Subject: Spraying drones for the district plant protection stations

Dear design office,

Our provincial plant protection service will tender for 1,000 battery-powered four-to-eight-rotor spraying drones a year. They will treat small terraced plots where tractors can't go. Each carries 6 litres of liquid and must hover for 10 minutes with a full tank. It sprays 1 to 1.8 L/min over a strip at least 2.8 m wide, from 1.2 m above the crop. It must follow planned lines by satellite and keep its height over sloping ground, and the pilot needs a view ahead, also at dusk.

One operator works alone, in gloves. Without liquid but with its battery, the aircraft may weigh 12 kg at most. With its propellers still on, it must go into a space of 1,000 x 1,000 x 450 mm in our pickups. Tank and battery must each come out without tools, while the aircraft stands on the ground. A full tank must stay in place at 3 g, in a hard landing or a tip-over.

The stations own chargers for 12-cell lithium packs of 44.4 V. Our stores hold 110° flat-fan tips to ISO 8169, with a 15 mm flange and 8 mm across the flats; the drone must take them.

It works in air of up to 40 °C, in drizzle and in its own spray, and is rinsed with clean water, not with a pressure washer. District workshops have hexagon keys and screwdrivers, but no soldering bench. They must be able to change a motor or its controller without opening the central electronics.

Bids are compared on the delivered price with one battery. Above 3,500 US dollars we can't accept an offer.

Kind regards,
Procurement, Provincial Plant Protection Service

---

**What 6 litres ask of the rotors**

The liquid weighs 6 kg. The pieces add up to about 11.3 kg with the battery, so 17.3 kg take off: 17.3 x 9.81 / 4 = 42 N a rotor in hover. Gusts and climbing need about twice that. Each rotor gives 78 N, or 1.8 times, which is the most that its motor's peak torque allows.

The other loads are:
- Tank at 3 g: 6.5 kg x 9.81 x 3 = 191 N upward. The catch is designed for 200 N.
- Spray line: 5 bar, when the tips clog.
- Arm root: 78 N x 401 mm from rotor to clamp face = 31 N m.

**Four fixed arms inside a metre**

| Choice | Taken | Alternative at the brief's limits | Why it loses |
|---|---|---|---|
| Rotors | four of 572 mm, 1.03 m² of disc | six in the same metre: motors about 470 mm apart, propellers of 450 mm, 0.95 m² | less disc, and two more motors, controllers and arms to pay for; it would survive a failed motor better |
| Arms | fixed, 876 mm square over the pods | folding | not needed for 1,000 mm; adds four hinges that carry 31 N m |
| Tank | dropped through the frame's middle | slung in the 188 mm between outlet cap and belly | comes out only downward, so the aircraft must be lifted |
| Plates | aluminium, 2 mm | carbon laminate | lighter but dearer; the mass limit allows aluminium |

The motors stand 790 mm apart, which leaves 218 mm between neighbouring discs. The blades fold, so they stay on in the pickup. The tank's handle sets the height at 406 mm.

The tank is central, so the balance hardly moves as it empties. The battery stands 155 mm behind the centre, and pump, radar and camera hang in front against it.

**Frame and arms**

Two plates 40 mm apart are tied by channels round the tank opening. Each 28 x 25 mm carbon tube sits in a slit clamp between them. At the clamp's face the tube sees 31,200 N mm / 785 mm³ = 40 MPa. Farther out, the 3 mm drain hole leaves about 38 MPa before its local peak. Bent tube legs bolt under the clamps, and the same M3 x 50 screws hold both.

**Rotor: torque against what the motor gives**

| | Needed | Available |
|---|---|---|
| Hover | 1.12 N m at 4,660 rpm | 1.3 N m rated |
| Full thrust | 2.1 N m at 6,400 rpm | 2.1 N m peak: 40 A x 0.053 N m/A |

Direct drive needs no gearbox. Two 698 bearings, 16 mm apart, carry each shaft.

At full speed a blade pulls at about 1.8 kN, an estimate. Its pin is held by the hub below and a strap above. In double shear, 900 N on 30 mm² gives 30 MPa. The blade's eye sees 1,800 / (15 x 6) = 20 MPa. The neck outside the root is at most 4 mm thick and also bends under the lift; its fatigue strength, moist and at 40 °C, has to be worked out before release.

**Battery and endurance**

Twelve cells of 13 Ah hold 577 Wh. Hover takes about 2.6 kW, so the aircraft can land with a fifth of its charge left after 577 Wh x 0.8 / 2.6 kW = 10.7 minutes. That is 59 A in the main leads and 15 A in each arm. A pack of 10 Ah would save 0.8 kg and bring hover down to 2.4 kW, but its 444 Wh would be flat after 11 minutes. The 0.8 kg move the empty aircraft's balance about 10 mm astern, which asks 3% more of the rear rotors. The plates leave no room for a wider pack, so it is 245 mm tall, and its cage ends 49 mm above the ground. The pack slides into the cage and is held by a leaf that the thumb frees. Pulling its keyed plug is the only hard isolation.

**A tank that lifts out but stays in**

A self-closing coupling under the tank's front shoulder connects it as it drops in. Its detent lets go at 25 N, far below 191 N, so a spring bolt in the rear cross member enters a groove in the tank. The tank pushes the bolt's ramp aside on its way down. A finger under the belly draws it back 9 mm. The trigger stands 30 mm behind the tank and reaches 20 mm below the belly, as a gap of 20 mm would be too tight for a gloved finger.

**Spray**

One nozzle hangs under each motor. Its tip is orange, the ISO colour of size 01; a green tip is size 015 and gives 1.5 times the flow. Size 01 tips give 0.38 L/min at 2.76 bar, so 0.25 to 0.45 L/min each asks 1.2 to 3.9 bar. The pump's bypass opens at 4.4 bar. The fans lie at 45° to the track: from 1.2 m each covers 2 x 1.2 x tan 55° x cos 45° = 2.4 m, and the nozzles are 0.78 m apart across it. Together that is 3.2 m. Fans narrow at low pressure, and 2.8 m needs at least 100° at 1.2 bar. A diaphragm valve in each body stops dripping.

**Keeping spray out of the electronics**

The power and flight boards share one dry room: a tub between the plates and a hood above, both sealed to the top plate with foam gaskets. Leads enter through sealing grommets or sealed sockets. The speed controllers are potted and sit on finned pod floors. The pump housing and the camera's shell only keep off splashes, so radar and camera are sealed units. The battery, its plug, the pump's driver, the flow meter, the motor plugs and the lamp boards have no seal specified yet, and each needs one.

**Materials and processes at 1,000 a year**

| Pieces | Material | Process and what it asks |
|---|---|---|
| Plates, hubs, straps | aluminium 6061-T6 | laser-cut flat; fits are reamed |
| Rails, cross and tail members | aluminium 6063-T6 | one extruded channel, sawn |
| Arm clamps, leg mounts, pods, pod floors | aluminium A380 | die-cast, with 1 to 3° of draft on most walls; 4,000 of most a year pay for dies |
| Legs; skid tubes | aluminium 6063-T6 | tube, bent; sawn |
| Battery cage | aluminium 5052-H32 | laser-cut and bent |
| Motor base and bell | aluminium 6061-T6 | turned, for true running |
| Tank | HDPE | blow-moulded |
| Canopy, chin, rear cover, pump housing | ASA | injection-moulded, 2 mm walls |
| Power box | PC-ABS V0 | injection-moulded |
| Blades | PA6-GF30 | injection-moulded |
| Nozzle body, knob | acetal | injection-moulded, threads cut |

Bought: stators and magnet rings, speed controllers, bearings, arm tubes, battery, pump, flow meter, couplings, tips, radar, camera, radio and satellite receiver.

**Leads, hoses, assembly and repair**

Each arm holds one power lead and one 6 mm hose; the rear arms also hold an antenna lead. The lead snakes in the tube, so its plug can be drawn out at the pod. A second plug joins motor and controller. Once the nozzle's hose is freed through the slot in the stalk, a motor is therefore changed with screws and plugs alone, and the dry room stays shut. The controller comes out the same way. Its small lead to the lamp has a plug too, as that lead alone would otherwise call for a soldering bench.

Assembly starts on the bottom plate: tank catch, cross members, rails, power box and board. Clamps, cage and top plate follow, then arms, landing gear, pump housing, avionics, covers and propellers. Battery and tank drop in last.

**Check against the brief**

| Target | Verdict |
|---|---|
| 6 L | to be tested with water; the top mark is set for 6 L |
| 10 min hover | to be tested at 40 °C, as the 10.7 min rest on an estimated hover power |
| 1 to 1.8 L/min | to be tested; by the tips' rating it takes 1.2 to 3.9 bar, which leaves 0.5 bar below the bypass's 4.4 for the losses in diaphragm valves and line |
| 2.8 m strip | 3.2 m by geometry at the full 110°; the fan at 1.2 bar, drift and downwash to be tested |
| Satellite lines, height over slopes | to be tested |
| View ahead at dusk | camera and two lamps; to be tested |
| 12 kg without liquid | sum of pieces about 11.3 kg; to be weighed |
| 1,000 x 1,000 x 450 mm | met: 876 x 876 x 406 mm, blades folded inward |
| Tank and battery out without tools, on the ground | to be tested in gloves; both lift upward, and the tank's catch leaves a finger 30 mm |
| Tank held at 3 g | missed, as nothing holds its front down; 191 N against the catch's design load of 200 N, which a tilting tank may exceed |
| 44.4 V chargers | met in cells and voltage; the chargers' plug is to be tested |
| ISO 8169 tips | met: 15 mm flange in a 15.2 mm seat, 8 mm flats in an 8.2 mm slot; the stores must be asked whether theirs are size 01 |
| 40 °C, drizzle, rinsing | to be tested, once the missing seals are specified |
| Motor or controller changed without soldering | both have plugs; to be tested, as the nozzle's hose must be freed first and the controller's lamp plug sits in a narrow gap |
| 3,500 dollars | not costed, which must be done before we bid; four rotors, aluminium plates and one channel for rails, cross and tail members serve it |

**Weak spots**

- A failed motor brings the aircraft down. The flight board must keep it inside a satellite fence, at most 5 m above the ground and at most 5 m/s fast; that software isn't in the model yet. Over the edge of a 5 m terrace it falls 10 m in 1.4 s and travels 7 m meanwhile; a second's delay before the motors stop adds 5 m. The operator's manual therefore keeps him and everyone else 20 m away in flight, which leaves 8 m for wind and tumbling. Whether that is enough is to be tested.
- The catch holds the tank only at its back, so above about 60 N upward, or 1 g, the tank tilts in its opening and may lean on the rear cover, which levers more load onto the catch. A strap under the handle, ahead of the tank's middle, must hold the front down; its buckle must open in gloves. Where its ends are anchored on the frame, what load they take and how they come free of the tank has to be worked out; the model doesn't have the strap.
- A full tank hides the sky astern from the satellite antenna, up to about 25°. If the receiver loses its fix in tests with a full tank, antenna and canopy roof must be raised.
- With a full tank the rotors give 1.8 times their hover thrust, not twice. The strongest wind in which it may fly full has to be found by test. Twice would take about 2.3 N m a rotor, so motors and controllers for 43 A.

We won't release the aircraft before the tank's strap and the missing seals are in, the blade neck's fatigue strength is worked out, and the strap, the battery's endurance, the catch in gloves, the lamp lead's plug, the flight fence and the distance to keep from a fall are tested.

design.py (build123d, millimetres) builds the pieces and their assembly, and ends with product, the parts list, where each made piece names the folder of its shop programs. Its other words: bodies: what moves as one, the first standing still; joins: how the copies of a body hold; joints: a tree, each at 0 in the pose drawn; stops: copies that meet at the end of a range; springs: their two ends; cables: drawn only; order: each copy with the way it comes from, and how far; show: about six seconds of the product at work; limbs: a latch, tab or flap that bends as part of its piece; carries: the load of its use; yearly: how many are made in a year; spec: the ratings, loads, sizes and flows of such a product; drives: what moves each axis; tools: tool points with their payload; balances: it walks, flies, swims or balances. Part 1 of 5:

FILE: design.py
"""Four-rotor crop sprayer with a 6 litre plug-in tank. x is forward, y to the left, z up."""
import math
from collections import namedtuple
from functools import cache

from build123d import *


# ---- Layout
MOTOR_XY = 395
ARM_REACH = math.hypot(MOTOR_XY, MOTOR_XY)
ARM_Z = 256
CORNERS = {"front left": 45, "rear left": 135, "rear right": 225, "front right": 315}
PROP_ANGLES = (132, 46.5, 132, 46.5)
TUBE_OD, TUBE_ID, TUBE_LENGTH, TUBE_END = 28, 25, 410, -35
WALL, DRAFT, CORE_DRAFT, CAST_DRAFT = 2, 1, 0.6, 2
SHUT_DRAFT = 3.5  # on the edges of openings, where the halves of a mould shut on each other
INSIDE_R, ROOT_R = WALL / 2, WALL / 4  # in the covers' inside corners, and at the roots of ribs and bosses
M3_CLEAR, TAPPING_HOLE, PIN_HOLE = 3.4, 2.4, 3.2

# ---- Frame
PLATE, FRAME_GAP = 2, 40
FLOOR_Z = ARM_Z - FRAME_GAP / 2
DECK_Z = ARM_Z + FRAME_GAP / 2
BELLY_Z, TOP_Z = FLOOR_Z - PLATE, DECK_Z + PLATE
BOTTOM_OUTLINE = [(251, 72), (203, 108), (140, 108), (122, 118), (97, 127), (80, 110), (-80, 110), (-97, 127), (-122, 118), (-140, 102), (-164, 100),
                  (-168, 78), (-199, 72)]
TOP_OUTLINE = [(252, 48), (264, 52), (264, 63), (249, 63), (196, 112), (130, 112), (130, 130), (99, 130), (80, 110), (-80, 110), (-93, 123), (-108, 120), (-130, 104), (-163, 92),
               (-168, 78), (-197, 72)]
CLAMP_R, CLAMP_SIZE, CLAMP_WALL, CLAMP_SLIT = 137, 42, 2.5, 2
CLAMP_BOLTS = [(x, y) for x in (-11, 11) for y in (-17.3, 17.3)]
CLAMP_PIPS, PIP_D, PIP_HEIGHT = [(-11, -9.5), (11, 9.5)], 4, 1.6  # they locate the clamp in both plates
CLAMP_RIB_Z, CLAMP_POCKET_Y, CLAMP_SCREW_Z = 6.5, 8, -16.9  # the pinch screw lies under the tube
RAIL_Y, RAIL_LENGTH, RAIL_DEPTH, RAIL_WEB, RAIL_FLANGE, RAIL_SCREW_IN = 110, 159, 15, 2, 4, 9
RAIL_SCREWS_TOP, RAIL_SCREWS_BOTTOM = (-54, 54), (-54, -14, 14, 54)
CROSS_X, CROSS_LENGTH, CROSS_SCREWS = 60, 56, (-20, 20)
NOSE_POSTS = [(240, -50), (240, 50)]
TAIL_MEMBER_X, TAIL_MEMBER_LENGTH, TAIL_MEMBER_SCREWS = -199.5, 116, (-50, 50)
CLINCH_HOLE = 4.2

# ---- Landing gear
LEG_D, LEG_WALL, SKID_Y, SKID_Z = 18, 1.5, 166, 19
LEG_SPLAY, LEG_SLOPE, LEG_ROOT_X, LEG_ROOT_IN, LEG_BEND_R = 18.5, 38.6, 82, 15, 43
FRONT_KNEE_X, FRONT_HEEL_X = 236, 198
FRONT_JOINT_X, REAR_JOINT_X = 147, -218
FRONT_COLLAR_X, REAR_COLLAR_X = 151, -222
COLLAR_D, COLLAR_BORE, COLLAR_LENGTH, COLLAR_GROOVE_D, COLLAR_SCREW = 38, 17.5, 31, 31, 8
JOINER_D, JOINER_LENGTH, JOINER_SHIFT = 14.8, 42, 6
SOCKET_D, SOCKET_DEPTH, MOUNT_FLANGE = 24.5, 26, 6

# ---- Tank
TANK_Z, TANK_HALF_WIDTH, TANK_WALL = 286, 109, 2
TANK_PLAN = [(127, 60), (66, 114), (-68, 114), (-95, 48)]
TANK_ROOF = [(-100, 300, 347, 351), (-50, 307, 356, 362), (0, 315, 360, 367), (70, 319, 360, 367), (132, 316, 351, 356)]  # x, crease, eaves, crown
TANK_EAVES_Y = 55
WELL_HALF_LENGTH, WELL_CHAMFER_X, WELL_CHAMFER_Y, WELL_TOP_Y, WELL_BOTTOM_Y, WELL_Z, SUMP_Z = 57, 20, 27, 94, 72, 75, 65
WELL_BEVEL_Z, WELL_BEVEL, SUMP_R, DENT_WIDTH, DENT_SLOPE = 101, 19, 43, 24, 12
TANK_FEET = [(-47, -20), (20, 47)]
HANDLE_WIDTH, HANDLE_TOP, HANDLE_BAR, HANDLE_BLEND = 27, 406, 13, 4
FILLER_AT, FILLER_TILT, FILLER_THREAD, FILLER_NECK, FILLER_PITCH = (-76.5, 0, 365), 36, 84, 14.5, 4
FILLER_CAP_D, FILLER_CAP_HEIGHT, FILLER_LOBES = 93, 18.5, 10
OUTLET_THREAD, OUTLET_Z, OUTLET_NECK, OUTLET_PITCH, OUTLET_CAP_D, OUTLET_CAP_HEIGHT, OUTLET_RIBS = 42, 50.5, 11, 3.5, 49, 15.5, 24
THREAD_DEPTH, THREAD_TURNS, THREAD_ANGLE, THREAD_PLAY, THREAD_RELIEF = 1.8, 2, 30, 0.35, 3.5
THREAD_LEAD_IN = 1.3  # both ends of a cap's thread are chamfered to below its root, so that it runs out blunt
LINER, LINER_GAP = 3, 2  # the caps seal on closed-cell foam, which a hand can squeeze by a third
COUPLING_X, BOSS_HOLE = 85, 19
LEVEL_MARKS, LEVEL_TICK = (141, 202, 297, 322, 351), 24  # 1, 2, 4, 5 and 6 litres
WELL_PLAY, OPENING_SHIFT = 1.1, 0.4  # the top plate's opening lies ahead and the bottom plate's astern, against the tank's lean on its catch

# ---- The tank's catch: a spring bolt in the rear cross member
LEDGE_Z, LEDGE_DEPTH, LEDGE_R, GROOVE_FLOOR = 239.5, 8, 3, 4  # the groove in the tank
BOLT_WIDTH, BOLT_HEIGHT, BOLT_R, BOLT_PLAY = 24, 12, 3, 0.2
BOLT_REACH, BOLT_TRAVEL, BOLT_RAMP, BOLT_LAND = 7, 9, 40, 1.8
TRIGGER_X, TRIGGER_Z, TRIGGER_NECK, TRIGGER_ENTRY = (-90, -87), 214, 12, 23  # 30 behind the tank, for a gloved finger
RUNNER_END, RUNNER_WIDTH, BOLT_PEG_D, BOLT_PEG = -98, 2.5, 5.6, 3
BOLT_SPRING_OD, BOLT_SPRING_WIRE, BOLT_SPRING_FITTED, BOLT_SPRING_FREE = 8, 0.6, 18, 27

# ---- Covers
CANOPY_ROWS = [(66, 56, 366, 303), (98, 56, 363, 298), (130, 56, 358, 291.5), (175, 58, 345, 279), (204, 60, 332.5, 264), (240, 62, 313.5, 240),
               (265, 63, 297.5, 220), (292, 63, 277, 197)]  # x, roof half width, roof, eaves
CANOPY_HALF_WIDTH = 134
CANOPY_PLAN = [(286, 63), (204, 131.5), (148, CANOPY_HALF_WIDTH), (96, CANOPY_HALF_WIDTH), (73, 113)]
CANOPY_SEAM = [(60, TOP_Z + 0.2), (146, TOP_Z + 0.2), (150, 271), (204, 260), (300, 277)]
CANOPY_SCREWS, CANOPY_SCREW_Z = (104, 114), 283.5
NOSE_SCREWS, NOSE_BOSS_D = [(258, -57), (258, 57)], 6.4  # driven from below, through the open chin
CHIN_RIM = [(150, 271), (163, 241), (177, 201), (223, 201), (300, 238)]
CHIN_SCOOP = [(70, 266), (121, 256), (121, 240), (99, 211), (70, 227)]
CHIN_SCREWS = [(178, 96), (216, 91.5)]
TAIL_PLAN = [(-75, 110), (-88, 124.5), (-108, 124.5), (-157, 114), (-168, 104), (-171, 83), (-221, 74), (-221, 52), (-205, 50)]
TAIL_RIM = [(-50, TOP_Z), (-129, TOP_Z), (-134, 271), (-152, 250), (-165, 230), (-200, 230), (-204, 222), (-212, 222), (-230, 243)]
TAIL_TOP, TAIL_PITCH, TAIL_ROLL, TAIL_END_SLOPE = 348, 0.4, 0.9, 0.68
BAY_X, BAY_Y, BAY_RIM_Z, BAY_PLAY, BAY_LIP_Z = (-185, -111), 71, 324, 0.6, 297
TAIL_SCREW, STANDOFF = (-114, 105), 8
BAR_D, BAR_WIDTH, BAR_Z, BAR_OUT, BAR_R = 4, 74, 262, 11, 6
HOUSING_PLAN, HOUSING_Z = [(251, 52), (224, 81), (156, 81), (136, 60), (119, 60)], 161
HOUSING_EARS = [(243, 70), (138, 74)]
CAMERA_AT, CAMERA_TILT = (287, 0, 187.5), 21
CAMERA_HALF_WIDTH, CAMERA_TOP, CAMERA_BOTTOM, CAMERA_DEPTH, CAMERA_PIVOT, CAMERA_LUG_Y, LAMP_Y = 50, 18, -21, 26, (-34, 13), 30, 33
CAMERA_SCREWS = [(y, -1.5) for y in (-16, 16)]

# ---- Battery and its cage
BATTERY_X, BATTERY_HALF_WIDTH, BATTERY_SLOT_PLAY = (-182, -127), 67, 1.5
CAGE_X, CAGE_HALF_WIDTH, CAGE_Z, CAGE_SHEET, CAGE_FLANGE = (-186, -111), 71, 49, 1.5, 14
CAGE_ROWS = [(57, 78), (84, 105), (111, 137), (143, 168), (174, 199), (205, 225)]
CAGE_SCREWS, CAGE_TABS, CAGE_PANEL_X, CAGE_PANEL_SCREWS = [(-128, 79), (-159, 79)], (-35, 35), (-182.5, -114.5), [(-106.5, -50), (-106.5, 50)]
SHOE_FLOOR, SHOE_WALL, SHOE_WAIST, SHOE_TOP = 2.5, 2.3, 63, 73
CATCH_STRIP, CATCH_WIDTH, CATCH_ROOT_X, CATCH_KNEE_Z, CATCH_TAB = 0.8, 24, -125.2, 302, (-114.5, 325)
CATCH_SCREWS, TOOTH_Z, TOOTH_REACH, TOOTH_WIDTH = [(-118.5, -6.5), (-118.5, 6.5)], (282, 289), 2.4, 14
PLUG_AT, PLUG_SIZE, PLUG_DEPTH, PLUG_PITCH = (-167, -93, 257), (13, 26), 16, 13  # a connector with two 7 mm contacts

# ---- Motor pod, from the motor's axis at the height of the arm, x outward
POD_R, POD_TOP, POD_SEAM, POD_PLATE, POD_BOTTOM, POD_WALL = 34.5, 16.5, -8.5, 2.5, -16.5, 2.2
NOSE_R, NOSE_HALF_WIDTH, LENS_TOP, LENS_BAR, LENS_STEM = 45, 21, -4, 16, 12
NECK_X, NECK_HALF_WIDTH, SLEEVE_END, SLEEVE_R, SPLIT_GAP = (-39, -33), 21, -85, 16.5, 0.4
EAR_SCREWS, EAR_HEIGHT = [(x, y) for x in (-67, -79) for y in (-18.5, 18.5)], 7
SLEEVE_PIN_X, SLEEVE_BOSS, FIN_PITCH, FINS = -52, 18.5, 5, 12
FLOOR_SCREWS, ESC_SCREWS, ESC_HEIGHT = [(5, -28.5), (5, 28.5)], [(15, -13), (15, 13)], 12
PHASE_HOLE_X, PHASE_HOLE = 25.4, (23.5, 9.4)  # the motor's plug passes through it
POD_PLUG_AT, ESC_LEAD = (-60, 0, -1.2), (-20, 8.5, -1)
LAMP_BOARD, LAMP_BOARD_X, LAMP_BOARD_Z = (24, 11, 1.6), 35, -7.5
LAMP_PLUG_AT = (LAMP_BOARD_X, 6, LAMP_BOARD_Z + 3.6)

# ---- Motor and propeller, on the same axes
MOTOR_D, MOTOR_TOP, STATOR_D, STATOR_Z, STATOR_STACK, STATOR_SLOTS, MAGNETS = 67, 44, 60, 22, 15, 24, 28
SHAFT_D, BEARING_OD, BEARING_WIDTH, BEARING_Z = 8, 19, 6, (15, 31)  # 698 bearings
TOWER_D, PILOT_D, BASE_FLANGE_D = 24, 22, 39
BEARING_SEAT = BEARING_OD - 0.01  # M7; the rings are set in retaining compound, which holds them when the tower is hot
MOTOR_SCREWS = [(16 * math.cos(math.radians(a)), 16 * math.sin(math.radians(a))) for a in (45, 135, 225, 315)]
HUB_THICK, HUB_PILOT, HUB_SCREWS, PIVOT_R, PIVOT_D = 6, 12, [(x, y) for x in (-3.5, 3.5) for y in (-10.5, 10.5)], 21, 8
PIN_HEAD_D, PIN_HEAD, BUSH_OD, BUSH_LENGTH = 11, 1.5, 10, 5.5
THRUST_WASHER, BLADE_ROOT, BLADE_ROOT_R, STRAP_THICK, DISC_SPRINGS, WAVE_WASHER = 0.5, 6, 12.5, 2.5, 1.2, 0.5
BLADE_Z = MOTOR_TOP + HUB_THICK + THRUST_WASHER
STRAP_Z = BLADE_Z + BLADE_ROOT + THRUST_WASHER
BLADE_ROWS = [(34, 10, -10, 3, 2.2, 2.2), (50, 12.5, -14, 3.4, 1, 3.6), (70, 13, -22, 4.6, -2, 4), (92, 13, -31, 5.8, -5.4, 4),
              (113, 12.5, -37, 6.4, -6.8, 4),
              (140, 11.5, -34, 6.6, -4.4, 3.6), (180, 10, -26.5, 6.7, -0.4, 3), (225, 8.5, -17.5, 6.7, 2.8, 2.3), (265, 7, -9.5, 6.6, 4.9, 1.7),
              (280, 6, -6, 6.5, 5.4, 1.4), (286, 3, -3, 6.3, 5.8, 1.2)]  # radius, leading y, trailing y, leading z, trailing z, thickness
BLADE_EDGE, ROOT_LENGTH, ROOT_TAPER = 0.9, 24, 3.5

# ---- Nozzle, from the same axes
STALK_X, STALK_OD, STALK_ID, STALK_TOP, STALK_LENGTH = -5, 15, 12, -31, 85
STALK_MOUNT_D, STALK_SLEEVE_D, STALK_SLEEVE_END, STALK_SCREW_Y = 38, 21, -76, 13.6
STALK_KEY_X, STALK_KEY = 4, 3  # a segment of the stalk's end stands in a window of its mount and clocks the nozzle
VALVE_Z, VALVE_FACE, VALVE_THREAD, NOZZLE_STEM, NOZZLE_END, NOZZLE_SCREW_Z = -132.5, 20, 22, 18, -32, 22
LUG_D, LUG_R, LUG_Z, BAYONET_TURN = 4, 11, -26.5, 50
NOZZLE_FLANGES = ((14.8, 20), (0, 18))  # height and width of the two square ribs round the body
VALVE_PITCH, VALVE_THREAD_END, VALVE_NOSE = 1, 14.2, 18.3
GASKET, GASKET_SQUEEZE, DETENT, SQUEEZE = 3, 0.45, 0.15, 0.2  # the gasket is 40 Shore A
KNOB_D, DIAPHRAGM, PLUNGER_HEAD, SPRING_SEAT = 33, 1, 1.5, 34
TIP_FLANGE_D, TIP_FLANGE, TIP_FLATS, STRAINER_FLANGE = 15, 2, 8, 1  # ISO 8169 flat-fan spray tip; its fan lies along the flats
TIP_ORIFICE = 0.66  # of a tip of size 01
ANTENNA_R, ANTENNA_CLAMP_WIDTH, ANTENNA_TOP, ANTENNA_LENGTH = 221, 12, -30, 109

PUMP_SCREWS, METER_SCREWS = [(x, y) for x in (156, 211) for y in (4, 60)], [(148, -52), (148, -28)]
SUCTION_AT, DELIVERY_AT, MANIFOLD_AT, PUMP_AXIS = (0, 185), (-40, 172), (92, -40), (184, 22, 196)
PORT_D, PORT_DEPTH, UNION_THREAD, MANIFOLD_THREAD = 14, 16, 16, 16  # push-in ports for 8 mm hose
POWER_BOARD, POWER_BOARD_X = (74, 112, 2), 193
POWER_BOARD_SCREWS = [(x, y) for x in (-8, 32) for y in (-51, 51)]
POWER_SOCKETS = {"J2": 46.5, "J3": 28, "J4": -28, "J5": -46.5}
SOCKET_ROW_X, PUMP_SOCKET_Y, SENSOR_SOCKETS, FLIGHT_SOCKET_X = 26, -27, (-13, 0, 13), 19
TRAY_SLOT_SIZE, RADAR_X, DRAIN_AT, CAMERA_LEAD_Z, CAMERA_HOLE_D = (30, 11), 226, (135, 30), 204, 10
BELLY_UNITS = {"Pump": (-32, 3), "Meter": (-16, 4), "Camera": (16, 6), "Radar": (32, 5)}  # y and poles of its M8 socket: no plug fits another's
RISER_X, RISER_THREAD, RISER_STEM, RISER_FLANGE, RISER_NOSE, RISER_PLUG, RISER_NUT = 238, 8, 7, 2.5, 9.5, 33, 2.5
FLIGHT_LEAD = ["+5V", "+12V_RADIO", "VIDEO", "VSENSE", "PUMP", "LAMP", "FLOW", "EMPTY", "MOTOR1", "MOTOR2", "MOTOR3", "MOTOR4", "RADAR_RX",
               "RADAR_TX", "GND"]
# The power box between the plates and the cover over the hatch shut both boards in one dry room.
CASE_WALL, CASE_RIM, BOX_X, BOX_HALF_WIDTH = 1.6, 5, (126, 245.5), 57.5
ENTRY_HOLE_D, ENTRY_BORE, BOX_DRAIN_AT, VALVE_HOLE_D = 10, 5.4, (134, 0), 6
BOX_GATE_AT, GATE_HOLE_D = (sum(BOX_X) / 2, 0), 8  # the stub of the box's sprue stands in a hole of the bottom plate
HOOD_PLAN, HOOD_TOP, HOOD_SCREWS, VENT_AT = [(231, 52), (220, 72), (132, 72)], 308.5, [(146, 82), (208, 82)], (166, 0)
HATCH = (136, 227, 43)
TRAY_PLAN, DAMPER, DAMPERS = [(222, 46), (203, 69), (141, 69)], 10, [(x, y) for x in (146, 208) for y in (-50, 50)]
TRAY_Z = TOP_Z + DAMPER
FLIGHT_BOARD, FLIGHT_BOARD_X, FLIGHT_SCREWS = (50, 56, 1.6), 166, [(x, y) for x in (-20, 20) for y in (-23, 23)]
RADIO_AT, RECEIVER_AT, COMPASS_Z = (177, -53), (177, 53), 255
PATCH_X, PATCH_Z, PATCH_D, PATCH_HEIGHT, GROUND_PLANE, PATCH_HOLE = 162, 326, 42, 11, (62, 1.5), (144, 53)  # the satellite antenna
PATCH_SCREWS = [(PATCH_X + x, y) for x in (-18, 18) for y in (-18, 18)]

# A drilled hole: where it starts, its way in, its diameter and depth, the thread tapped in it, and the size that it is reamed to.
Bore = namedtuple("Bore", "at along d depth tap tap_depth ream", defaults=(0, 0, 0))
UP, DOWN = (0, 0, 1), (0, 0, -1)
SUB, COMMON = Mode.SUBTRACT, Mode.INTERSECT
SIDE_VIEW = Plane.XZ  # sketches in x, z; its normal is -y


def tan(degrees):
    return math.tan(math.radians(degrees))


def polar(r, degrees):
    return r * math.cos(math.radians(degrees)), r * math.sin(math.radians(degrees))


def turned(point, degrees):
    x, y = polar(1, degrees)
    return point[0] * x - point[1] * y, point[0] * y + point[1] * x


def both_sides(half):
    """A whole outline from its left half."""
    return [*half, *[(x, -y) for x, y in reversed(half)]]


def pairs(points):
    return [(x, side * y) for x, y in points for side in (-1, 1)]


def rectangle(x0, x1, y0, y1):
    return [(x0, y0), (x1, y0), (x1, y1), (x0, y1)]


def outline(points, r=0, inset=0):
    """A polygon with round corners, drawn in by inset."""
    area = sum(a[0] * b[1] - b[0] * a[1] for a, b in zip(points, points[1:] + points[:1]))
    with BuildSketch() as sketch:
        Polygon(*(points if area > 0 else points[::-1]), align=None)
        if inset:
            offset(amount=-inset, kind=Kind.INTERSECTION)
        if r:
            fillet(sketch.vertices(), r)
    return sketch.sketch


def prism(shape, z0, z1, draft=0, mode=Mode.ADD, plane=Plane.XY):
    """Extrudes a sketch or a list of corners from z0 to z1; with draft it narrows toward z1."""
    face = (outline(shape) if isinstance(shape, list) else shape).face()
    if z1 < z0:
        face = -face
    return extrude(plane.offset(z0) * face, abs(z1 - z0), taper=draft, mode=mode)


def block(x0, x1, y0, y1, z0, z1, draft=0, mode=Mode.ADD):
    return prism(rectangle(x0, x1, y0, y1), z0, z1, draft, mode)


def lathe(profile, at=(0, 0), mode=Mode.ADD, plane=Plane.XY):
    """Revolves (radius, height) corners about the plane's normal."""
    place = plane.location * Pos(*at)
    return revolve(place * (Plane.XZ * outline(profile)), Axis.Z.located(place), mode=mode)


def rod(d, z0, z1, at=(0, 0), draft=0, mode=Mode.ADD, plane=Plane.XY):
    """A round boss or hole from z0 to z1; with draft it narrows toward z1."""
    return lathe([(0, z0), (d / 2, z0), (d / 2 - abs(z1 - z0) * tan(draft), z1), (0, z1)], at, mode, plane)


def drill(holes):
    for hole in holes:
        r, point = (hole.ream or hole.d) / 2, hole.d / 2 / tan(59)
        thread = [(hole.tap / 2, 0), (hole.tap / 2, hole.tap_depth), (r, hole.tap_depth)] if hole.tap else [(r, 0)]
        lathe([(0, 0), *thread, (r, hole.depth - point), (0, hole.depth)], mode=SUB, plane=Plane(hole.at, z_dir=hole.along))


def tapped(at, along, depth, size=3):
    """A metric hole with so much thread, drilled three pitches deeper."""
    pitch = {3: 0.5, 4: 0.7, 5: 0.8}[size]
    return Bore(at, along, size - pitch, depth + 3 * pitch + 0.3 * size, size, depth)


def facet(point, normal, inset=0):
    """Cuts away what lies outside a plane."""
    split(bisect_by=Plane(point, z_dir=normal).offset(-inset), keep=Keep.BOTTOM)


def facet_pair(point, normal, inset=0):
    for side in (1, -1):
        facet((point[0], side * point[1], point[2]), (normal[0], side * normal[1], normal[2]), inset)


def sharp_edges(part):
    """The edges at which faces meet at an angle."""
    normals = {}
    for face in part.faces():
        for edge in face.edges():
            normals.setdefault(edge, []).append(face.normal_at(edge @ 0.5))
    return [edge for edge, pair in normals.items() if pair[0].get_angle(pair[-1]) > 8]


def below(line, reach=200):
    """The side view of all that lies under a line."""
    return [*line, (line[-1][0], line[-1][1] - reach), (line[0][0], line[0][1] - reach)]


# ---------------------------------------------------------------- Covers
@cache
def canopy_body(inset=0):
    """A curved roof and two shoulders, inside a faceted skirt."""
    sections = []
    for x, roof_y, roof_z, eaves_z in CANOPY_ROWS:
        lean = 1 + 0.3 * max(x - 130, 0) / 160
        fall = (roof_z - eaves_z) / (CANOPY_HALF_WIDTH - roof_y)
        top = roof_z - inset * lean
        knee = roof_y + (roof_z - top - inset * math.hypot(lean, fall)) / fall
        half = [(knee, top), (145, top - (145 - knee) * fall), (145, 150)]
        with BuildSketch() as section:
            add(outline([*half, *[(-y, z) for y, z in reversed(half)]]))
            fillet(section.vertices().sort_by(Axis.Y)[-2:], 14 - inset)
        sections.append(Plane.YZ.offset(x) * section.face())
    with BuildPart() as body:
        loft(sections)
        prism(outline(both_sides(CANOPY_PLAN), 6 - inset, inset - (TOP_Z - 250) * tan(DRAFT)), 250, 372, DRAFT, COMMON)
        creases = [e for e in body.edges() if e.geom_type not in (GeomType.LINE, GeomType.CIRCLE) and e.center().X > 90 and e.center().Z > 255
                   and abs((e @ 0).Z - (e @ 1).Z) < 45 and (abs(e.center().Y) > 66 or e.center().X > 278)]
        if not inset:
            fillet(creases, 2.5)
        if inset == WALL:
            fillet([e for e in sharp_edges(body.part) if min((e @ 0).Z, (e @ 1).Z) > 255 and max((e @ 0).X, (e @ 1).X) > 80], INSIDE_R)
    return body.part


CANOPY_END = Plane((75.5, 0, TOP_Z), x_dir=(0, 1, 0), z_dir=(-1, 0, tan(SHUT_DRAFT)))
CANOPY_HOLES = [Bore((x, side * (CANOPY_HALF_WIDTH + 1), CANOPY_SCREW_Z), (0, -side, 0), M3_CLEAR, 6) for x in CANOPY_SCREWS for side in (-1, 1)]


def make_canopy(drilled=True):
    with BuildPart() as canopy:
        add(canopy_body())
        with BuildPart(mode=SUB) as room:
            add(canopy_body(WALL))
            for at in NOSE_SCREWS:
                rod(NOSE_BOSS_D, TOP_Z, TOP_Z + 30, at, -CORE_DRAFT, SUB)
                fillet(room.edges(Select.NEW), ROOT_R)
        for at in NOSE_SCREWS:
            rod(TAPPING_HOLE, TOP_Z, TOP_Z + 21, at, 0.25, SUB)
        prism(below(CANOPY_SEAM), -150, 150, mode=SUB, plane=SIDE_VIEW)
        facet(CANOPY_END.origin, CANOPY_END.z_dir)
        prism(both_sides([(130, 61), (66, 119)]), 250, 372, mode=SUB)  # clears the tank's shoulder
        if drilled:
            drill(CANOPY_HOLES)
    return canopy.part


CHIN_SCOOP_FLOOR = ((276, 70, 268), (0.58, 0.80, -0.15))


CHIN_FRONT = Plane((286, 0, 275), x_dir=(0, 1, 0), z_dir=(1, 0, -0.31))


@cache
def chin_body(inset=0):
    with BuildPart() as body:
        block(120, 300, -140, 140, 170, 300)
        facet(CHIN_FRONT.origin, CHIN_FRONT.z_dir, inset)
        facet_pair((286, 63, 275), (0.64, 0.765, -0.11), inset)
        facet_pair((204, 131.7, 260), (0.04, 1, 0), inset)
        facet_pair((203, 131.7, 241), (0.15, 0.85, -0.5), inset)
        fillet([e for e in body.edges() if 125 < e.center().X and 175 < e.center().Z < 295], 5 - inset)
    return body.part


def chin_scoop(inset=0):
    with BuildPart() as scoop:
        loft([Plane.YZ.offset(x) * outline(CHIN_SCOOP, 4 + inset, (292 - x) * tan(1.2) - inset - 1).face() for x in (292, 180)], ruled=True)
        point, normal = CHIN_SCOOP_FLOOR
        facet(point, [-n for n in normal], -inset)
        if not inset:
            fillet(scoop.faces().filter_by(Plane(point, z_dir=normal)).edges(), INSIDE_R)
        mirror(about=Plane.XZ)
    return scoop.part


CHIN_SHELF_X, CHIN_LEAN, CHIN_TOP = (170, 260), 0.55, 273.8


def shelf_underside(x):
    return BELLY_Z - 2 - (x - CHIN_SHELF_X[0]) * tan(2 * CHIN_LEAN)


CHIN_HOLES = [Bore((x, y, shelf_underside(x + 2)), UP, M3_CLEAR, 5) for x, y in pairs(CHIN_SCREWS)]


def make_chin(drilled=True):
    """The canopy's lower half. It leans in, so it is a moulding of its own."""
    with BuildPart() as chin:
        add(chin_body())
        with BuildPart(mode=SUB) as room:
            add(chin_body(WALL))
            add(chin_scoop(WALL), mode=SUB)
            fillet(room.edges(Select.NEW), INSIDE_R)
            for side in (-1, 1):  # shelves that are screwed under the bottom plate
                with BuildPart(mode=SUB):
                    x0, x1 = CHIN_SHELF_X
                    prism([(x0, side * 86.5), (x1, side * 85), (x1, side * 140), (x0, side * 140)], BELLY_Z, BELLY_Z - 6)
                    facet((x0, 0, shelf_underside(x0)), (-tan(2 * CHIN_LEAN), 0, -1))
                fillet([e for e in room.edges(Select.NEW) if e.length > 5], ROOT_R)
        add(chin_scoop(), mode=SUB)
        fillet(chin.edges(Select.NEW), ROOT_R)  # the scoops' lips are blunt
        prism([*CHIN_RIM, *[(x, z - 0.1) for x, z in CANOPY_SEAM[:2:-1]]], -150, 150, mode=COMMON, plane=SIDE_VIEW)
        facet((0, 0, CHIN_TOP), UP)
        if drilled:
            drill(CHIN_HOLES)
    return chin.part


@cache
def tail_body(inset=0):
    with BuildPart() as body:
        plan = [(-60, 90), *TAIL_PLAN]
        prism(outline(both_sides(plan), 3 + inset / 2, inset - (TOP_Z - 215) * tan(DRAFT)), 215, TAIL_TOP - inset, DRAFT)
        facet_pair((BAY_X[1], BAY_Y, BAY_RIM_Z), (-TAIL_PITCH, TAIL_ROLL, 1), inset)
        facet((BAY_X[0], 0, BAY_RIM_Z + TAIL_PITCH * (BAY_X[0] - BAY_X[1])), (-TAIL_END_SLOPE, 0, 1), inset)
        if inset == WALL:
            fillet([e for e in sharp_edges(body.part) if e.center().Z > 250], INSIDE_R)
    return body.part


def battery_outline(play, r=4):
    return outline(rectangle(*BATTERY_X, -BATTERY_HALF_WIDTH, BATTERY_HALF_WIDTH), r + play, -play)


BAY_THROAT_Z, BAY_FLARE_Z = TOP_Z + 0.3, 294


def tail_bay(inset=0):
    """The well: a funnel that leads the battery in, clear of the plates' edges."""
    throat = BATTERY_X[1] + BAY_PLAY
    front = throat + (BAY_X[1] - throat) * (BAY_FLARE_Z - BAY_THROAT_Z) / (BAY_RIM_Z - BAY_THROAT_Z)
    rows = [(BAY_THROAT_Z, BATTERY_X[0] - BAY_PLAY, throat, BATTERY_HALF_WIDTH + BAY_PLAY), (BAY_FLARE_Z, BAY_X[0], front, BAY_Y - 0.5),
            (BAY_RIM_Z, BAY_X[0] - 0.5, BAY_X[1], BAY_Y), (360, BAY_X[0] - 1.1, BAY_X[1] + 0.6, BAY_Y + 0.6)]
    with BuildPart() as bay:
        loft([Pos(0, 0, z) * outline(rectangle(x0, x1, -y, y), 3 + inset, -inset).face() for z, x0, x1, y in rows], ruled=True)
    return bay.part


def notch(x0, x1, y, half_width, z0, z1, mode):
    """A slot that is so wide at its top, and opens downward."""
    flare = half_width + (z1 - z0) * tan(SHUT_DRAFT)
    return block(x0, x1, y - flare, y + flare, z0, z1, SHUT_DRAFT, mode)


def tail_slots(mode=Mode.PRIVATE):
    """The cover drops over the grab bar's legs and the battery's catch."""
    legs = [notch(-211, -197, side * BAR_WIDTH / 2, BAR_D / 2 + 0.3, 215, BAR_Z + BAR_D / 2 + 0.3, mode) for side in (-1, 1)]
    return [*legs, notch(-129, -113, 0, CATCH_WIDTH / 2 + 1, TOP_Z, CATCH_KNEE_Z - 2, mode)]


def tank_room(mode=Mode.PRIVATE):
    """The rear cover's front clears the tank's shoulder."""
    return prism(both_sides([(-50, 113), (-70.5, 113), (-94.5, 47)]), TOP_Z, 360, -SHUT_DRAFT, mode)


TAIL_SEAT_Z = DECK_Z + STANDOFF
FILLER_NOTCH = [(-42, 314), (42, 314), (50, 360), (-50, 360)]


def plug_section(play=0):
    """Two bevelled corners key the plug."""
    (_, y, z), (wide, high) = PLUG_AT, PLUG_SIZE
    half = [(wide / 2, -high / 2), (wide / 2, high / 2 - 3.5), (wide / 2 - 3.5, high / 2)]
    return outline([(y + a, z + b) for a, b in half + [(-a, b) for a, b in reversed(half)]], 0, -play)


def plug_outline(margin):
    (_, y, z), (wide, high) = PLUG_AT, PLUG_SIZE
    return outline(rectangle(y - wide / 2, y + wide / 2, z - high / 2, z + high / 2), 2, -margin)


def make_rear_cover():
    with BuildPart() as cover:
        add(tail_body())
        block(BAY_X[0] - 3.5, BAY_X[0] + 2, -55, 55, BAY_FLARE_Z - 2.5, BAY_LIP_Z, 3)
        fillet(cover.edges(Select.NEW).sort_by(Axis.X)[0], INSIDE_R)
        with BuildPart(mode=SUB) as room:
            add(tail_body(WALL))
            add(tail_bay(WALL), mode=SUB)
            fillet(room.edges(Select.NEW), ROOT_R)
            for at in pairs([TAIL_SCREW]):
                rod(10.5, 310, TAIL_SEAT_Z, at, DRAFT, SUB)
                fillet(room.edges(Select.NEW), ROOT_R)
        add(tail_bay(), mode=SUB)
        prism(below(TAIL_RIM), -150, 150, mode=SUB, plane=SIDE_VIEW)
        tank_room(SUB)
        prism(FILLER_NOTCH, -116, -90, mode=SUB, plane=Plane.YZ)  # clears the filler neck
        prism(plug_outline(1), -176, -163, mode=SUB, plane=Plane.YZ)
        tail_slots(SUB)
        for at in pairs([TAIL_SCREW]):
            rod(7.4, 310, TAIL_SEAT_Z + WALL, at, DRAFT, SUB)
            rod(M3_CLEAR, TAIL_SEAT_Z - 1, TAIL_SEAT_Z + 3, at, mode=SUB)
    return cover.part


@cache
def housing_body(inset=0):
    with BuildPart() as body:
        prism(outline(both_sides(HOUSING_PLAN), 4, inset), BELLY_Z, HOUSING_Z + inset, DRAFT)
        facet((237, 0, HOUSING_Z), (0.8, 0, -1), inset)
        facet_pair((222, 66, HOUSING_Z), (0.55, 0.52, -1), inset)
        facet_pair((200, 70, HOUSING_Z), (0, 0.8, -1), inset)
        if inset == WALL:
            fillet([e for e in sharp_edges(body.part) if e.center().Z < BELLY_Z - 1], INSIDE_R)
    return body.part


CAMERA_PLACE = Pos(CAMERA_AT) * Rot(0, CAMERA_TILT, 0)
PIVOT_AT = (CAMERA_PLACE * Pos(CAMERA_PIVOT[0], 0, CAMERA_PIVOT[1])).position
LUG, EAR = 4, 3
INLET_PLACE = Pos(HOUSING_PLAN[-1][0] + (BELLY_Z - SUCTION_AT[1]) * tan(DRAFT), *SUCTION_AT) * Rot(0, -90 - DRAFT, 0)
CAMERA_HOLE = Bore((HOUSING_PLAN[0][0] - (BELLY_Z - CAMERA_LEAD_Z) * tan(DRAFT), 0, CAMERA_LEAD_Z), (-1, 0, tan(DRAFT)), CAMERA_HOLE_D, 7)  # passes the plug
HOUSING_HOLES = [Bore(tuple(INLET_PLACE.position), (1, 0, tan(DRAFT)), UNION_THREAD + 0.2, 9),
                 Bore((HOUSING_PLAN[-1][0], *DELIVERY_AT), (1, 0, 0), 8.5, 8), CAMERA_HOLE] + [
    Bore((PIVOT_AT.X, side * (CAMERA_LUG_Y + LUG / 2 + EAR + 1), PIVOT_AT.Z), (0, -side, 0), 3.2, 7) for side in (-1, 1)]


def make_pump_housing(drilled=True):
    with BuildPart() as housing:
        add(housing_body())
        for x, y in pairs(HOUSING_EARS):
            with BuildSketch(mode=Mode.PRIVATE) as ear:
                SlotCenterPoint((x + (4 if x < 200 else -4), y - math.copysign(4, y)), (x, y), 10)
            prism(ear.sketch, BELLY_Z, BELLY_Z - 2.5)
            rod(M3_CLEAR, BELLY_Z - 3, BELLY_Z, (x, y), mode=SUB)
        for side in (-1, 1):  # ears for the camera pod
            inner = CAMERA_LUG_Y + LUG / 2
            ear = outline(rectangle(248, PIVOT_AT.X + 5, side * inner, side * (inner + EAR)), 0, (PIVOT_AT.Z - BELLY_Z) * tan(0.55))
            with BuildPart():
                prism(ear, BELLY_Z, PIVOT_AT.Z - 5, 0.55)
                facet((PIVOT_AT.X + 5, 0, PIVOT_AT.Z - 2), (1, 0, -1))
            fillet([e for e in housing.edges(Select.NEW) if e.length > 2 * EAR], INSIDE_R)
        add(housing_body(WALL), mode=SUB)
        for at in PUMP_SCREWS + METER_SCREWS:
            rod(M3_CLEAR, HOUSING_Z, HOUSING_Z + WALL, at, mode=SUB)
        rod(5, HOUSING_Z, HOUSING_Z + WALL, DRAIN_AT, mode=SUB)  # drain
        if drilled:
            drill(HOUSING_HOLES)
    return housing.part


CAMERA_FACE = outline(rectangle(-CAMERA_HALF_WIDTH, CAMERA_HALF_WIDTH, CAMERA_BOTTOM, CAMERA_TOP), 4)
CAMERA_WINDOWS = [(-LAMP_Y, 0, 17), (0, -2, 12), (LAMP_Y, 0, 17)]


@cache
def camera_body(inset=0):
    with BuildPart() as body:
        prism(outline(rectangle(-CAMERA_HALF_WIDTH, CAMERA_HALF_WIDTH, CAMERA_BOTTOM, CAMERA_TOP), 4 - inset, inset), -CAMERA_DEPTH, -inset, DRAFT,
              plane=Plane.YZ)
        facet((0, 0, 13.5), (0.6, 0, 1), inset)
        facet((0, 0, -13.5), (0.6, 0, -1), inset)
        facet_pair((0, 45, 0), (0.6, 1, 0), inset)
        if inset == WALL:
            fillet([e for e in sharp_edges(body.part) if e.center().X > 1 - CAMERA_DEPTH], INSIDE_R)
    return body.part


def make_camera_shell():
    with BuildPart() as shell:
        add(camera_body())
        add(camera_body(WALL), mode=SUB)
        for at in CAMERA_SCREWS:
            rod(6.4, -1, -CAMERA_DEPTH, at, CORE_DRAFT, plane=Plane.YZ)
            fillet(shell.edges(Select.NEW), ROOT_R)
            rod(TAPPING_HOLE, -CAMERA_DEPTH, -CAMERA_DEPTH + 10, at, CORE_DRAFT, SUB, Plane.YZ)
        for y, z, d in CAMERA_WINDOWS:
            rod(d + 0.2, -3, 1, (y, z), mode=SUB, plane=Plane.YZ)
    return shell.part


LID_HOLES = [Bore((CAMERA_PIVOT[0], side * (CAMERA_LUG_Y + LUG / 2 + 1), CAMERA_PIVOT[1]), (0, -side, 0), 3.2, 8) for side in (-1, 1)]
CAMERA_CABLE = (0, 5)


def make_camera_lid(drilled=True):
    back = -CAMERA_DEPTH - WALL
    x, z = CAMERA_PIVOT
    with BuildPart() as lid:
        prism(CAMERA_FACE, -CAMERA_DEPTH, back, plane=Plane.YZ)
        for side in (-1, 1):
            lug = [(back, z + 5), (x - 2, z + 4.6), (x - 4.6, z + 2), (x - 4.6, z - 2), (x - 2, z - 4.6), (back, z - 5)]
            with BuildPart():
                prism(lug, -side * (CAMERA_LUG_Y - LUG), -side * (CAMERA_LUG_Y + LUG), plane=SIDE_VIEW)
                prism(rectangle(side * CAMERA_LUG_Y - LUG / 2, side * CAMERA_LUG_Y + LUG / 2, 0, 30), back, x - 6, 0.55, COMMON, Plane.YZ)
        for at in CAMERA_SCREWS:
            rod(3.2, back, -CAMERA_DEPTH, at, mode=SUB, plane=Plane.YZ)
        rod(4.5, back, -CAMERA_DEPTH, CAMERA_CABLE, mode=SUB, plane=Plane.YZ)
        if drilled:
            drill(LID_HOLES)
    return lid.part


# ---------------------------------------------------------------- Tank
FILLER = Plane(FILLER_AT, x_dir=(0, 1, 0), z_dir=(-polar(1, FILLER_TILT)[1], 0, polar(1, FILLER_TILT)[0]))


def well_outline(z, inset=0, r=8):
    """The section of the tank's lower body at a height."""
    y = WELL_BOTTOM_Y + (WELL_TOP_Y - WELL_BOTTOM_Y) * (z - WELL_Z) / (TANK_Z - WELL_Z)
    x, corner = WELL_HALF_LENGTH, WELL_HALF_LENGTH - WELL_CHAMFER_X
    return outline(both_sides([(x, y - WELL_CHAMFER_Y), (corner, y), (-corner, y), (-x, y - WELL_CHAMFER_Y)]), r - inset, inset)


def tank_shoulder(inset):
    sections = []
    for x, crease, eaves, crown in TANK_ROOF:
        half = [(TANK_HALF_WIDTH, DECK_Z - 8), (TANK_HALF_WIDTH, crease), (TANK_EAVES_Y, eaves), (18, crown)]
        sections.append(Plane.YZ.offset(x) * outline([*half, *[(-y, z) for y, z in reversed(half)]], 7 - inset, inset).face())
    feet = [corner for x0, x1 in TANK_FEET for corner in ((x0 - 1.5, TANK_Z), (x0 + 2, TOP_Z), (x1 - 2, TOP_Z), (x1 + 1.5, TANK_Z))]
    with BuildSketch() as side_view:
        add(outline([(-120, TANK_Z), *feet, (150, TANK_Z), (150, HANDLE_TOP), (-120, HANDLE_TOP)], 0, inset))
        fillet(vertices().group_by(Axis.Y)[0], 3.2 - inset)
        fillet(vertices().filter_by_position(Axis.X, -100, 100).group_by(Axis.Y)[-1], 3.5 + inset)
    with BuildPart() as shoulder:
        loft(sections)
        prism(outline(both_sides(TANK_PLAN), 8 - inset, inset), DECK_Z - 3, HANDLE_TOP, mode=COMMON)
        fillet([edge for edge in sharp_edges(shoulder.part) if edge.center().Z > TANK_Z], 4.5 - inset)
        prism(side_view.sketch, -120, 120, mode=COMMON, plane=SIDE_VIEW)
        fillet(sharp_edges(shoulder.part), 3 - inset)
    return shoulder.part

def tank_handle(inset):
    bar, y = HANDLE_TOP - HANDLE_BAR, HANDLE_WIDTH / 2 - inset
    with BuildPart() as handle:
        prism(outline([(124, 357), (66, HANDLE_TOP), (-22, HANDLE_TOP), (-52, 372), (-52, 345), (112, 345)], 6 - inset, inset), -y, y,
              plane=SIDE_VIEW)
        prism(outline([(90, 355), (65, bar), (-11, bar), (-18, 355)], 5 + inset, -inset), -20, 20, mode=SUB, plane=SIDE_VIEW)
        fillet([edge for face in handle.faces().filter_by(Axis.Y) for edge in face.edges()], 4.5 - inset)
    return handle.part


def catch_groove(inset):
    """The section of the groove across the well's back."""
    out, floor, knee = -WELL_HALF_LENGTH - LEDGE_DEPTH, LEDGE_DEPTH - WELL_HALF_LENGTH, LEDGE_Z + GROOVE_FLOOR
    return outline([(out, LEDGE_Z), (floor, LEDGE_Z), (floor, knee), (out, knee + (floor - out) / tan(BOLT_RAMP))], LEDGE_R / 2 + inset, -inset)


def tank_well(inset):
    """The lower body, which falls to the outlet; it is bevelled in front and dented on both sides."""
    neck = OUTLET_THREAD / 2 - THREAD_DEPTH - inset
    dent_y = WELL_BOTTOM_Y + (WELL_TOP_Y - WELL_BOTTOM_Y) * (WELL_BEVEL_Z - WELL_Z) / (TANK_Z - WELL_Z)
    dent_floor = Plane((0, dent_y, WELL_BEVEL_Z), x_dir=(1, 0, 0), z_dir=(0, 1, -tan(DENT_SLOPE)))
    with BuildPart() as well:
        loft([Pos(0, 0, z) * well_outline(z, inset).face() for z in (WELL_Z + inset, TANK_Z + 10)], ruled=True)
        facet((WELL_HALF_LENGTH, 0, WELL_BEVEL_Z), (1, 0, -tan(WELL_BEVEL)), inset)
        fillet(well.faces().sort_by(Axis.Z)[0].edges(), 4 - inset)
        prism(catch_groove(inset), -WELL_TOP_Y, WELL_TOP_Y, mode=SUB, plane=SIDE_VIEW)
        fillet(well.edges(Select.NEW), LEDGE_R - inset)
        with BuildPart(mode=SUB):
            prism(outline(rectangle(-DENT_WIDTH / 2, DENT_WIDTH / 2, -40, 40), 0, -inset * 0.7), -inset, 10, -20, plane=dent_floor)
            mirror(about=Plane.XZ)
        lathe([(0, OUTLET_Z), (neck, OUTLET_Z), (neck, SUMP_Z - 1.5 + inset * 0.4), (neck + 2 + inset * 0.45, SUMP_Z + 0.5 + inset * 0.85),
               (SUMP_R - inset * 0.2, WELL_Z + inset), (0, WELL_Z + inset + 1)])
    return well.part


@cache
def tank_body(inset=0):
    neck, rim, r = FILLER_THREAD / 2 - THREAD_DEPTH - inset, FILLER_NECK - inset, 2.6 - inset
    filler = lathe([(0, rim), (neck - r, rim), (neck - 0.3 * r, rim - 0.3 * r), (neck, rim - r), (neck, -0.3 - 0.53 * inset),
                    (neck + 3.4, -2.5 - 0.53 * inset), (neck + 3.4, -45), (0, -45)], mode=Mode.PRIVATE, plane=FILLER)
    with BuildPart() as body:
        add(tank_shoulder(inset))
        add(filler)
        if inset:
            fillet(body.edges(Select.NEW), inset)
        add(tank_handle(inset))
        feet = body.edges(Select.NEW)
        fillet([edge for edge in feet if edge.center().X > 0], HANDLE_BLEND + inset)
        if inset:
            fillet([edge for edge in feet if edge.center().X < 0], inset)
        add(tank_well(inset))
        fillet(body.edges(Select.NEW), 1.5 + inset)
    return body.part


def thread_turn(crest_r, crest, under, pitch, start):
    """One turn of a trapezoidal thread about z: its crest is so wide, and its flanks reach down to the radius under."""
    base = crest / 2 + (crest_r - under) * tan(THREAD_ANGLE / 2)
    with BuildPart() as turn:
        with BuildLine():
            Helix(pitch, pitch, crest_r, (0, 0, start))
        sweep(SIDE_VIEW * outline([(under, start - base), (crest_r, start - crest / 2), (crest_r, start + crest / 2), (under, start + base)]).face(),
              is_frenet=True)
    return turn.part


def neck_thread(d, pitch):
    return [thread_turn(d / 2, 0.3 * pitch, d / 2 - THREAD_DEPTH - 0.4, pitch, (0.75 + k) * pitch) for k in range(THREAD_TURNS)]


OUTLET = Plane((0, 0, OUTLET_Z + OUTLET_NECK), x_dir=(0, 1, 0), z_dir=DOWN)
FILLER_LAND, FILLER_MOUTH = FILLER_THREAD - 14, 54
MOUTH_SHIFT = (FILLER_LAND - FILLER_MOUTH) / 2  # the mouth is cut high in the tilted neck, so the tank spills only at 6.3 litres
TANK_HOLES = [Bore((COUPLING_X, 0, TANK_Z), UP, BOSS_HOLE, 11)]


def level_ticks(inset=0):
    """Grooves 0.4 deep in the left side; the wall follows them."""
    ticks = []
    for z in LEVEL_MARKS:
        start, end = (max((point for point, _ in tank_body().find_intersection_points(Axis((x, 0, z), (0, 1, 0)))),
                          key=lambda p: p.Y) for x in (-LEVEL_TICK / 2, LEVEL_TICK / 2))
        ticks.append(rod(1.2 + 2 * inset, 0, (end - start).length, mode=Mode.PRIVATE, plane=Plane(start + (0, 0.2, 0.1), z_dir=end - start)))
    return ticks


@cache
def tank_skin():
    """The outside, with both threads, and the ticks of the level scale on its left."""
    with BuildPart() as skin:
        add(tank_body())
        for plane, d, pitch in ((FILLER, FILLER_THREAD, FILLER_PITCH), (OUTLET, OUTLET_THREAD, OUTLET_PITCH)):
            add([plane * turn for turn in neck_thread(d, pitch)])
        add(level_ticks(), mode=SUB)
    return skin.part


def make_tank():
    with BuildPart() as tank:
        add(tank_skin())
        with BuildPart(mode=SUB):
            add(tank_body(TANK_WALL))
            add(level_ticks(TANK_WALL), mode=SUB)
        rod(FILLER_MOUTH, FILLER_NECK - 4, FILLER_NECK + 1, (0, -MOUTH_SHIFT), mode=SUB, plane=FILLER)
        drill(TANK_HOLES)
    return tank.part


def cap_bore(d):
    return d - 2 * (THREAD_DEPTH - THREAD_PLAY)


def cap_groove(d, pitch):
    """The groove's outer diameter, its width there, and its height at angle 0; its lower flank bears on the neck's thread."""
    return d + 2 * THREAD_PLAY, 0.3 * pitch + 0.2, 0.75 * pitch + 0.16


def hollow_cap(d, pitch, neck, threaded):
    """The moulded bore holds the liner at its end."""
    rod(cap_bore(d) - 0.2, 0, neck + LINER_GAP, draft=DRAFT, mode=SUB)
    if threaded:
        (outer, width, start), r = cap_groove(d, pitch), cap_bore(d) / 2
        relief, end = outer / 2 + 0.1, neck - THREAD_RELIEF
        lathe([(0, 0), (relief, 0), (r, THREAD_LEAD_IN), (r, end - THREAD_LEAD_IN), (relief, end), (relief, neck), (0, neck)], mode=SUB)
        for k in range(-2, THREAD_TURNS):
            add(thread_turn(outer / 2, width, r - 0.3, pitch, start + k * pitch), mode=SUB)


def lobe_pockets():
    """They core out the filler cap's lobes from its rim."""
    r = FILLER_THREAD / 2 + 1.5
    return [prism([turned(corner, 360 / FILLER_LOBES * k) for corner in rectangle(r, r + 1.7, -4.5, 4.5)], 0, FILLER_NECK + 0.5, CORE_DRAFT, Mode.PRIVATE)
            for k in range(FILLER_LOBES)]


def make_filler_cap(threaded=True):
    r = FILLER_THREAD / 2
    with BuildPart() as cap:
        rod(FILLER_CAP_D, 0, FILLER_CAP_HEIGHT, draft=DRAFT)
        chamfer(cap.edges().filter_by(GeomType.CIRCLE).sort_by(Axis.Z)[-1], 1.4)
        flute = prism([(r + 2, -5), (r + 8, -11), (r + 8, 11), (r + 2, 5)], FILLER_CAP_HEIGHT + 1, -1, DRAFT, Mode.PRIVATE)
        with PolarLocations(0, FILLER_LOBES, start_angle=180 / FILLER_LOBES):
            add(flute, mode=SUB)
        add(lobe_pockets(), mode=SUB)
        rod(22, FILLER_CAP_HEIGHT, FILLER_CAP_HEIGHT + 0.8, draft=30)
        rod(VALVE_HOLE_D, FILLER_NECK, FILLER_CAP_HEIGHT + 1, mode=SUB)
        hollow_cap(FILLER_THREAD, FILLER_PITCH, FILLER_NECK, threaded)
    return cap.part


def make_outlet_cap(threaded=True):
    with BuildPart() as cap:
        rod(OUTLET_CAP_D - 2.4, 0, OUTLET_CAP_HEIGHT, draft=DRAFT)
        rib = block(22, OUTLET_CAP_D / 2, -1.5, 1.5, 0, OUTLET_CAP_HEIGHT, DRAFT, Mode.PRIVATE)
        with PolarLocations(0, OUTLET_RIBS):
            add(rib)
        hollow_cap(OUTLET_THREAD, OUTLET_PITCH, OUTLET_NECK, threaded)
    return cap.part


def ring(outer, inner, thick):
    with BuildPart() as flat:
        with BuildSketch():
            Circle(outer / 2)
            if inner:
                Circle(inner / 2, mode=SUB)
        extrude(amount=thick)
    return flat.part


FILLER_GASKET, OUTLET_GASKET = (cap_bore(FILLER_THREAD), FILLER_LAND, LINER), (cap_bore(OUTLET_THREAD), 31, LINER)
TIP_GASKET = (NOZZLE_STEM - 0.4, 10.6, GASKET)


def make_filler_gasket():
    return ring(*FILLER_GASKET)


def make_outlet_gasket():
    return ring(*OUTLET_GASKET)


GRAB_X = TAIL_PLAN[-1][0] - BAR_OUT
GRAB_LEG = TAIL_MEMBER_X + RAIL_WEB + 5 - GRAB_X
GRAB_CORNERS = [(GRAB_LEG, -BAR_WIDTH / 2), (0, -BAR_WIDTH / 2), (0, BAR_WIDTH / 2), (GRAB_LEG, BAR_WIDTH / 2)]


def make_grab_bar():
    with BuildPart() as bar:
        with BuildLine():
            path = FilletPolyline(*GRAB_CORNERS, radius=BAR_R)
        with BuildSketch(Plane(path @ 0, z_dir=path % 0)):
            Circle(BAR_D / 2)
        sweep()
    return bar.part


ROOT_BOLTS = [turned((CLAMP_R + x, y), a) for a in CORNERS.values() for x, y in CLAMP_BOLTS]
ROOT_PINS = [polar(CLAMP_R, a) for a in CORNERS.values()]  # screws whose tips enter the tubes and keep the motors upright
ROOT_PIPS = [turned((CLAMP_R + x, y), a) for a in CORNERS.values() for x, y in CLAMP_PIPS]
TAIL_BOLTS = [(TAIL_MEMBER_X + RAIL_SCREW_IN, y) for y in TAIL_MEMBER_SCREWS]
CROSS_BOLTS = [(side * (CROSS_X + RAIL_SCREW_IN), y) for side in (-1, 1) for y in CROSS_SCREWS]
BRACKET_SCREWS = [(108, 122), (119, 122)]
BOTTOM_NUTS = pairs(CAGE_SCREWS + HOUSING_EARS + CHIN_SCREWS) + CAGE_PANEL_SCREWS
TOP_NUTS = pairs(BRACKET_SCREWS + HOOD_SCREWS) + DAMPERS
BOARD_POSTS = [(POWER_BOARD_X + x, y) for x, y in POWER_BOARD_SCREWS]
FLIGHT_POSTS = [(FLIGHT_BOARD_X + x, y) for x, y in FLIGHT_SCREWS]
SOCKET_SCREWS = [(PLUG_AT[0] + x, PLUG_AT[1]) for x in (8, 19)]
RISERS = [(RISER_X, y) for y, _ in BELLY_UNITS.values()]


def rail_bolts(xs):
    return pairs([(x, RAIL_Y - RAIL_SCREW_IN) for x in xs])


def frame_sketch(edge, z, shift, screws, pressed):
    """What both plates share: the openings for tank and battery, and the holes for screws and press nuts."""
    with BuildSketch() as plate:
        add(outline(both_sides(edge), 2))
        add(Pos(shift, 0) * well_outline(z, -WELL_PLAY), mode=SUB)
        add(battery_outline(BATTERY_SLOT_PLAY, 2), mode=SUB)
        with Locations(*ROOT_BOLTS, *CROSS_BOLTS, *NOSE_POSTS, *TAIL_BOLTS, *screws):
            Circle(M3_CLEAR / 2, mode=SUB)
        with Locations(*ROOT_PIPS):
            Circle(PIP_D / 2 + 0.1, mode=SUB)
        with Locations(*pressed):
            Circle(CLINCH_HOLE / 2, mode=SUB)
    return plate.sketch


BOLT_SPRING_X, BOLT_SPRING_Z = TRIGGER_X[0] - BOLT_SPRING_FITTED, BELLY_Z + PLATE / 2


def trigger_slot():
    """The catch drops in at its wide front end, under the cross member. The tongue at its rear carries the spring and stops the catch.."""
    back, front = TRIGGER_X[0] + TRIGGER_ENTRY - BOLT_PLAY, TRIGGER_X[1] + TRIGGER_ENTRY + BOLT_PLAY
    wide, neck, tongue = BOLT_WIDTH / 2 + BOLT_PLAY, TRIGGER_NECK / 2 + BOLT_PLAY, BOLT_PEG_D / 2
    return outline(both_sides([(front, wide), (back, wide), (back, neck), (BOLT_SPRING_X, neck), (BOLT_SPRING_X, tongue),
                               (TRIGGER_X[0] - BOLT_PEG - BOLT_TRAVEL, tongue)]))


def make_bottom_plate():
    with BuildPart() as plate:
        with BuildSketch():
            add(frame_sketch(BOTTOM_OUTLINE, FLOOR_Z, -OPENING_SHIFT, rail_bolts(RAIL_SCREWS_BOTTOM) + SOCKET_SCREWS,
                             BOTTOM_NUTS + BOARD_POSTS + CATCH_SCREWS))
            add(trigger_slot(), mode=SUB)
            for points, d in (([(COUPLING_X, 0)], 12.2), ([MANIFOLD_AT], MANIFOLD_THREAD + 0.2), (RISERS, RISER_THREAD + 0.2),
                              ([BOX_DRAIN_AT], VALVE_HOLE_D), ([BOX_GATE_AT], GATE_HOLE_D)):
                with Locations(*points):
                    Circle(d / 2, mode=SUB)
        extrude(amount=PLATE)
    return plate.part


COAX_HOLES, COMPASS_HOLE, COAX_HOLE_D = pairs([(137, 67.6)]), (214, 67.6), 6


def make_top_plate():
    with BuildPart() as plate:
        with BuildSketch():
            add(frame_sketch(TOP_OUTLINE, TOP_Z, OPENING_SHIFT, rail_bolts(RAIL_SCREWS_TOP) + ROOT_PINS + NOSE_SCREWS,
                             TOP_NUTS + pairs([TAIL_SCREW])))
            with Locations((COUPLING_X, 0)):
                Circle(14, mode=SUB)
            add(outline(rectangle(HATCH[0], HATCH[1], -HATCH[2], HATCH[2]), 10), mode=SUB)
            add(outline(rectangle(BATTERY_X[1] - 5, CATCH_ROOT_X + 4, -CATCH_WIDTH / 2, CATCH_WIDTH / 2), 1, -0.6), mode=SUB)
            with Locations(*COAX_HOLES, COMPASS_HOLE):
                Circle(COAX_HOLE_D / 2, mode=SUB)
        extrude(amount=PLATE)
    return plate.part


TRAY_SLOT = (POWER_BOARD_X + FLIGHT_SOCKET_X, 0)


def make_avionics_tray():
    with BuildPart() as tray:
        with BuildSketch():
            add(outline(both_sides(TRAY_PLAN), 8))
            with Locations(*DAMPERS):
                Circle(M3_CLEAR / 2, mode=SUB)
            with Locations(*FLIGHT_POSTS):
                Circle(CLINCH_HOLE / 2, mode=SUB)
            with Locations(TRAY_SLOT):
                SlotOverall(*TRAY_SLOT_SIZE, rotation=90, mode=SUB)
        extrude(amount=PLATE)
    return tray.part


HALF_GAP = FRAME_GAP / 2
RAIL_SECTION = [(0, -HALF_GAP), (0, HALF_GAP), (-RAIL_DEPTH, HALF_GAP), (-RAIL_DEPTH, HALF_GAP - RAIL_FLANGE), (-RAIL_WEB, HALF_GAP - RAIL_FLANGE),
                (-RAIL_WEB, RAIL_FLANGE - HALF_GAP), (-RAIL_DEPTH, RAIL_FLANGE - HALF_GAP), (-RAIL_DEPTH, -HALF_GAP)]


def flange_holes(top, bottom):
    return [tapped((x, -RAIL_SCREW_IN, side * HALF_GAP), (0, 0, -side), RAIL_FLANGE + 1.5) for side, xs in ((1, top), (-1, bottom)) for x in xs]


RAIL_HOLES, CROSS_HOLES = flange_holes(RAIL_SCREWS_TOP, RAIL_SCREWS_BOTTOM), flange_holes(CROSS_SCREWS, CROSS_SCREWS)


def make_side_rail():
    """A channel that opens inward and carries the leads and hoses past the tank."""
    with BuildPart() as rail:
        prism(RAIL_SECTION, -RAIL_LENGTH / 2, RAIL_LENGTH / 2, plane=Plane.YZ)
        for side in (-1, 1):
            facet((side * RAIL_LENGTH / 2, 0, 0), (side, -1, 0))
        drill(RAIL_HOLES)
    return rail.part


BOLT_Z, CROSS_BACK = FLOOR_Z + RAIL_FLANGE + BOLT_PLAY, -CROSS_X - RAIL_DEPTH


def bolt_section(z, inset=0):
    return outline(rectangle(-BOLT_WIDTH / 2, BOLT_WIDTH / 2, z, z + BOLT_HEIGHT), BOLT_R - inset, inset)


CROSS_WINDOW = bolt_section(BOLT_Z - ARM_Z, -BOLT_PLAY)
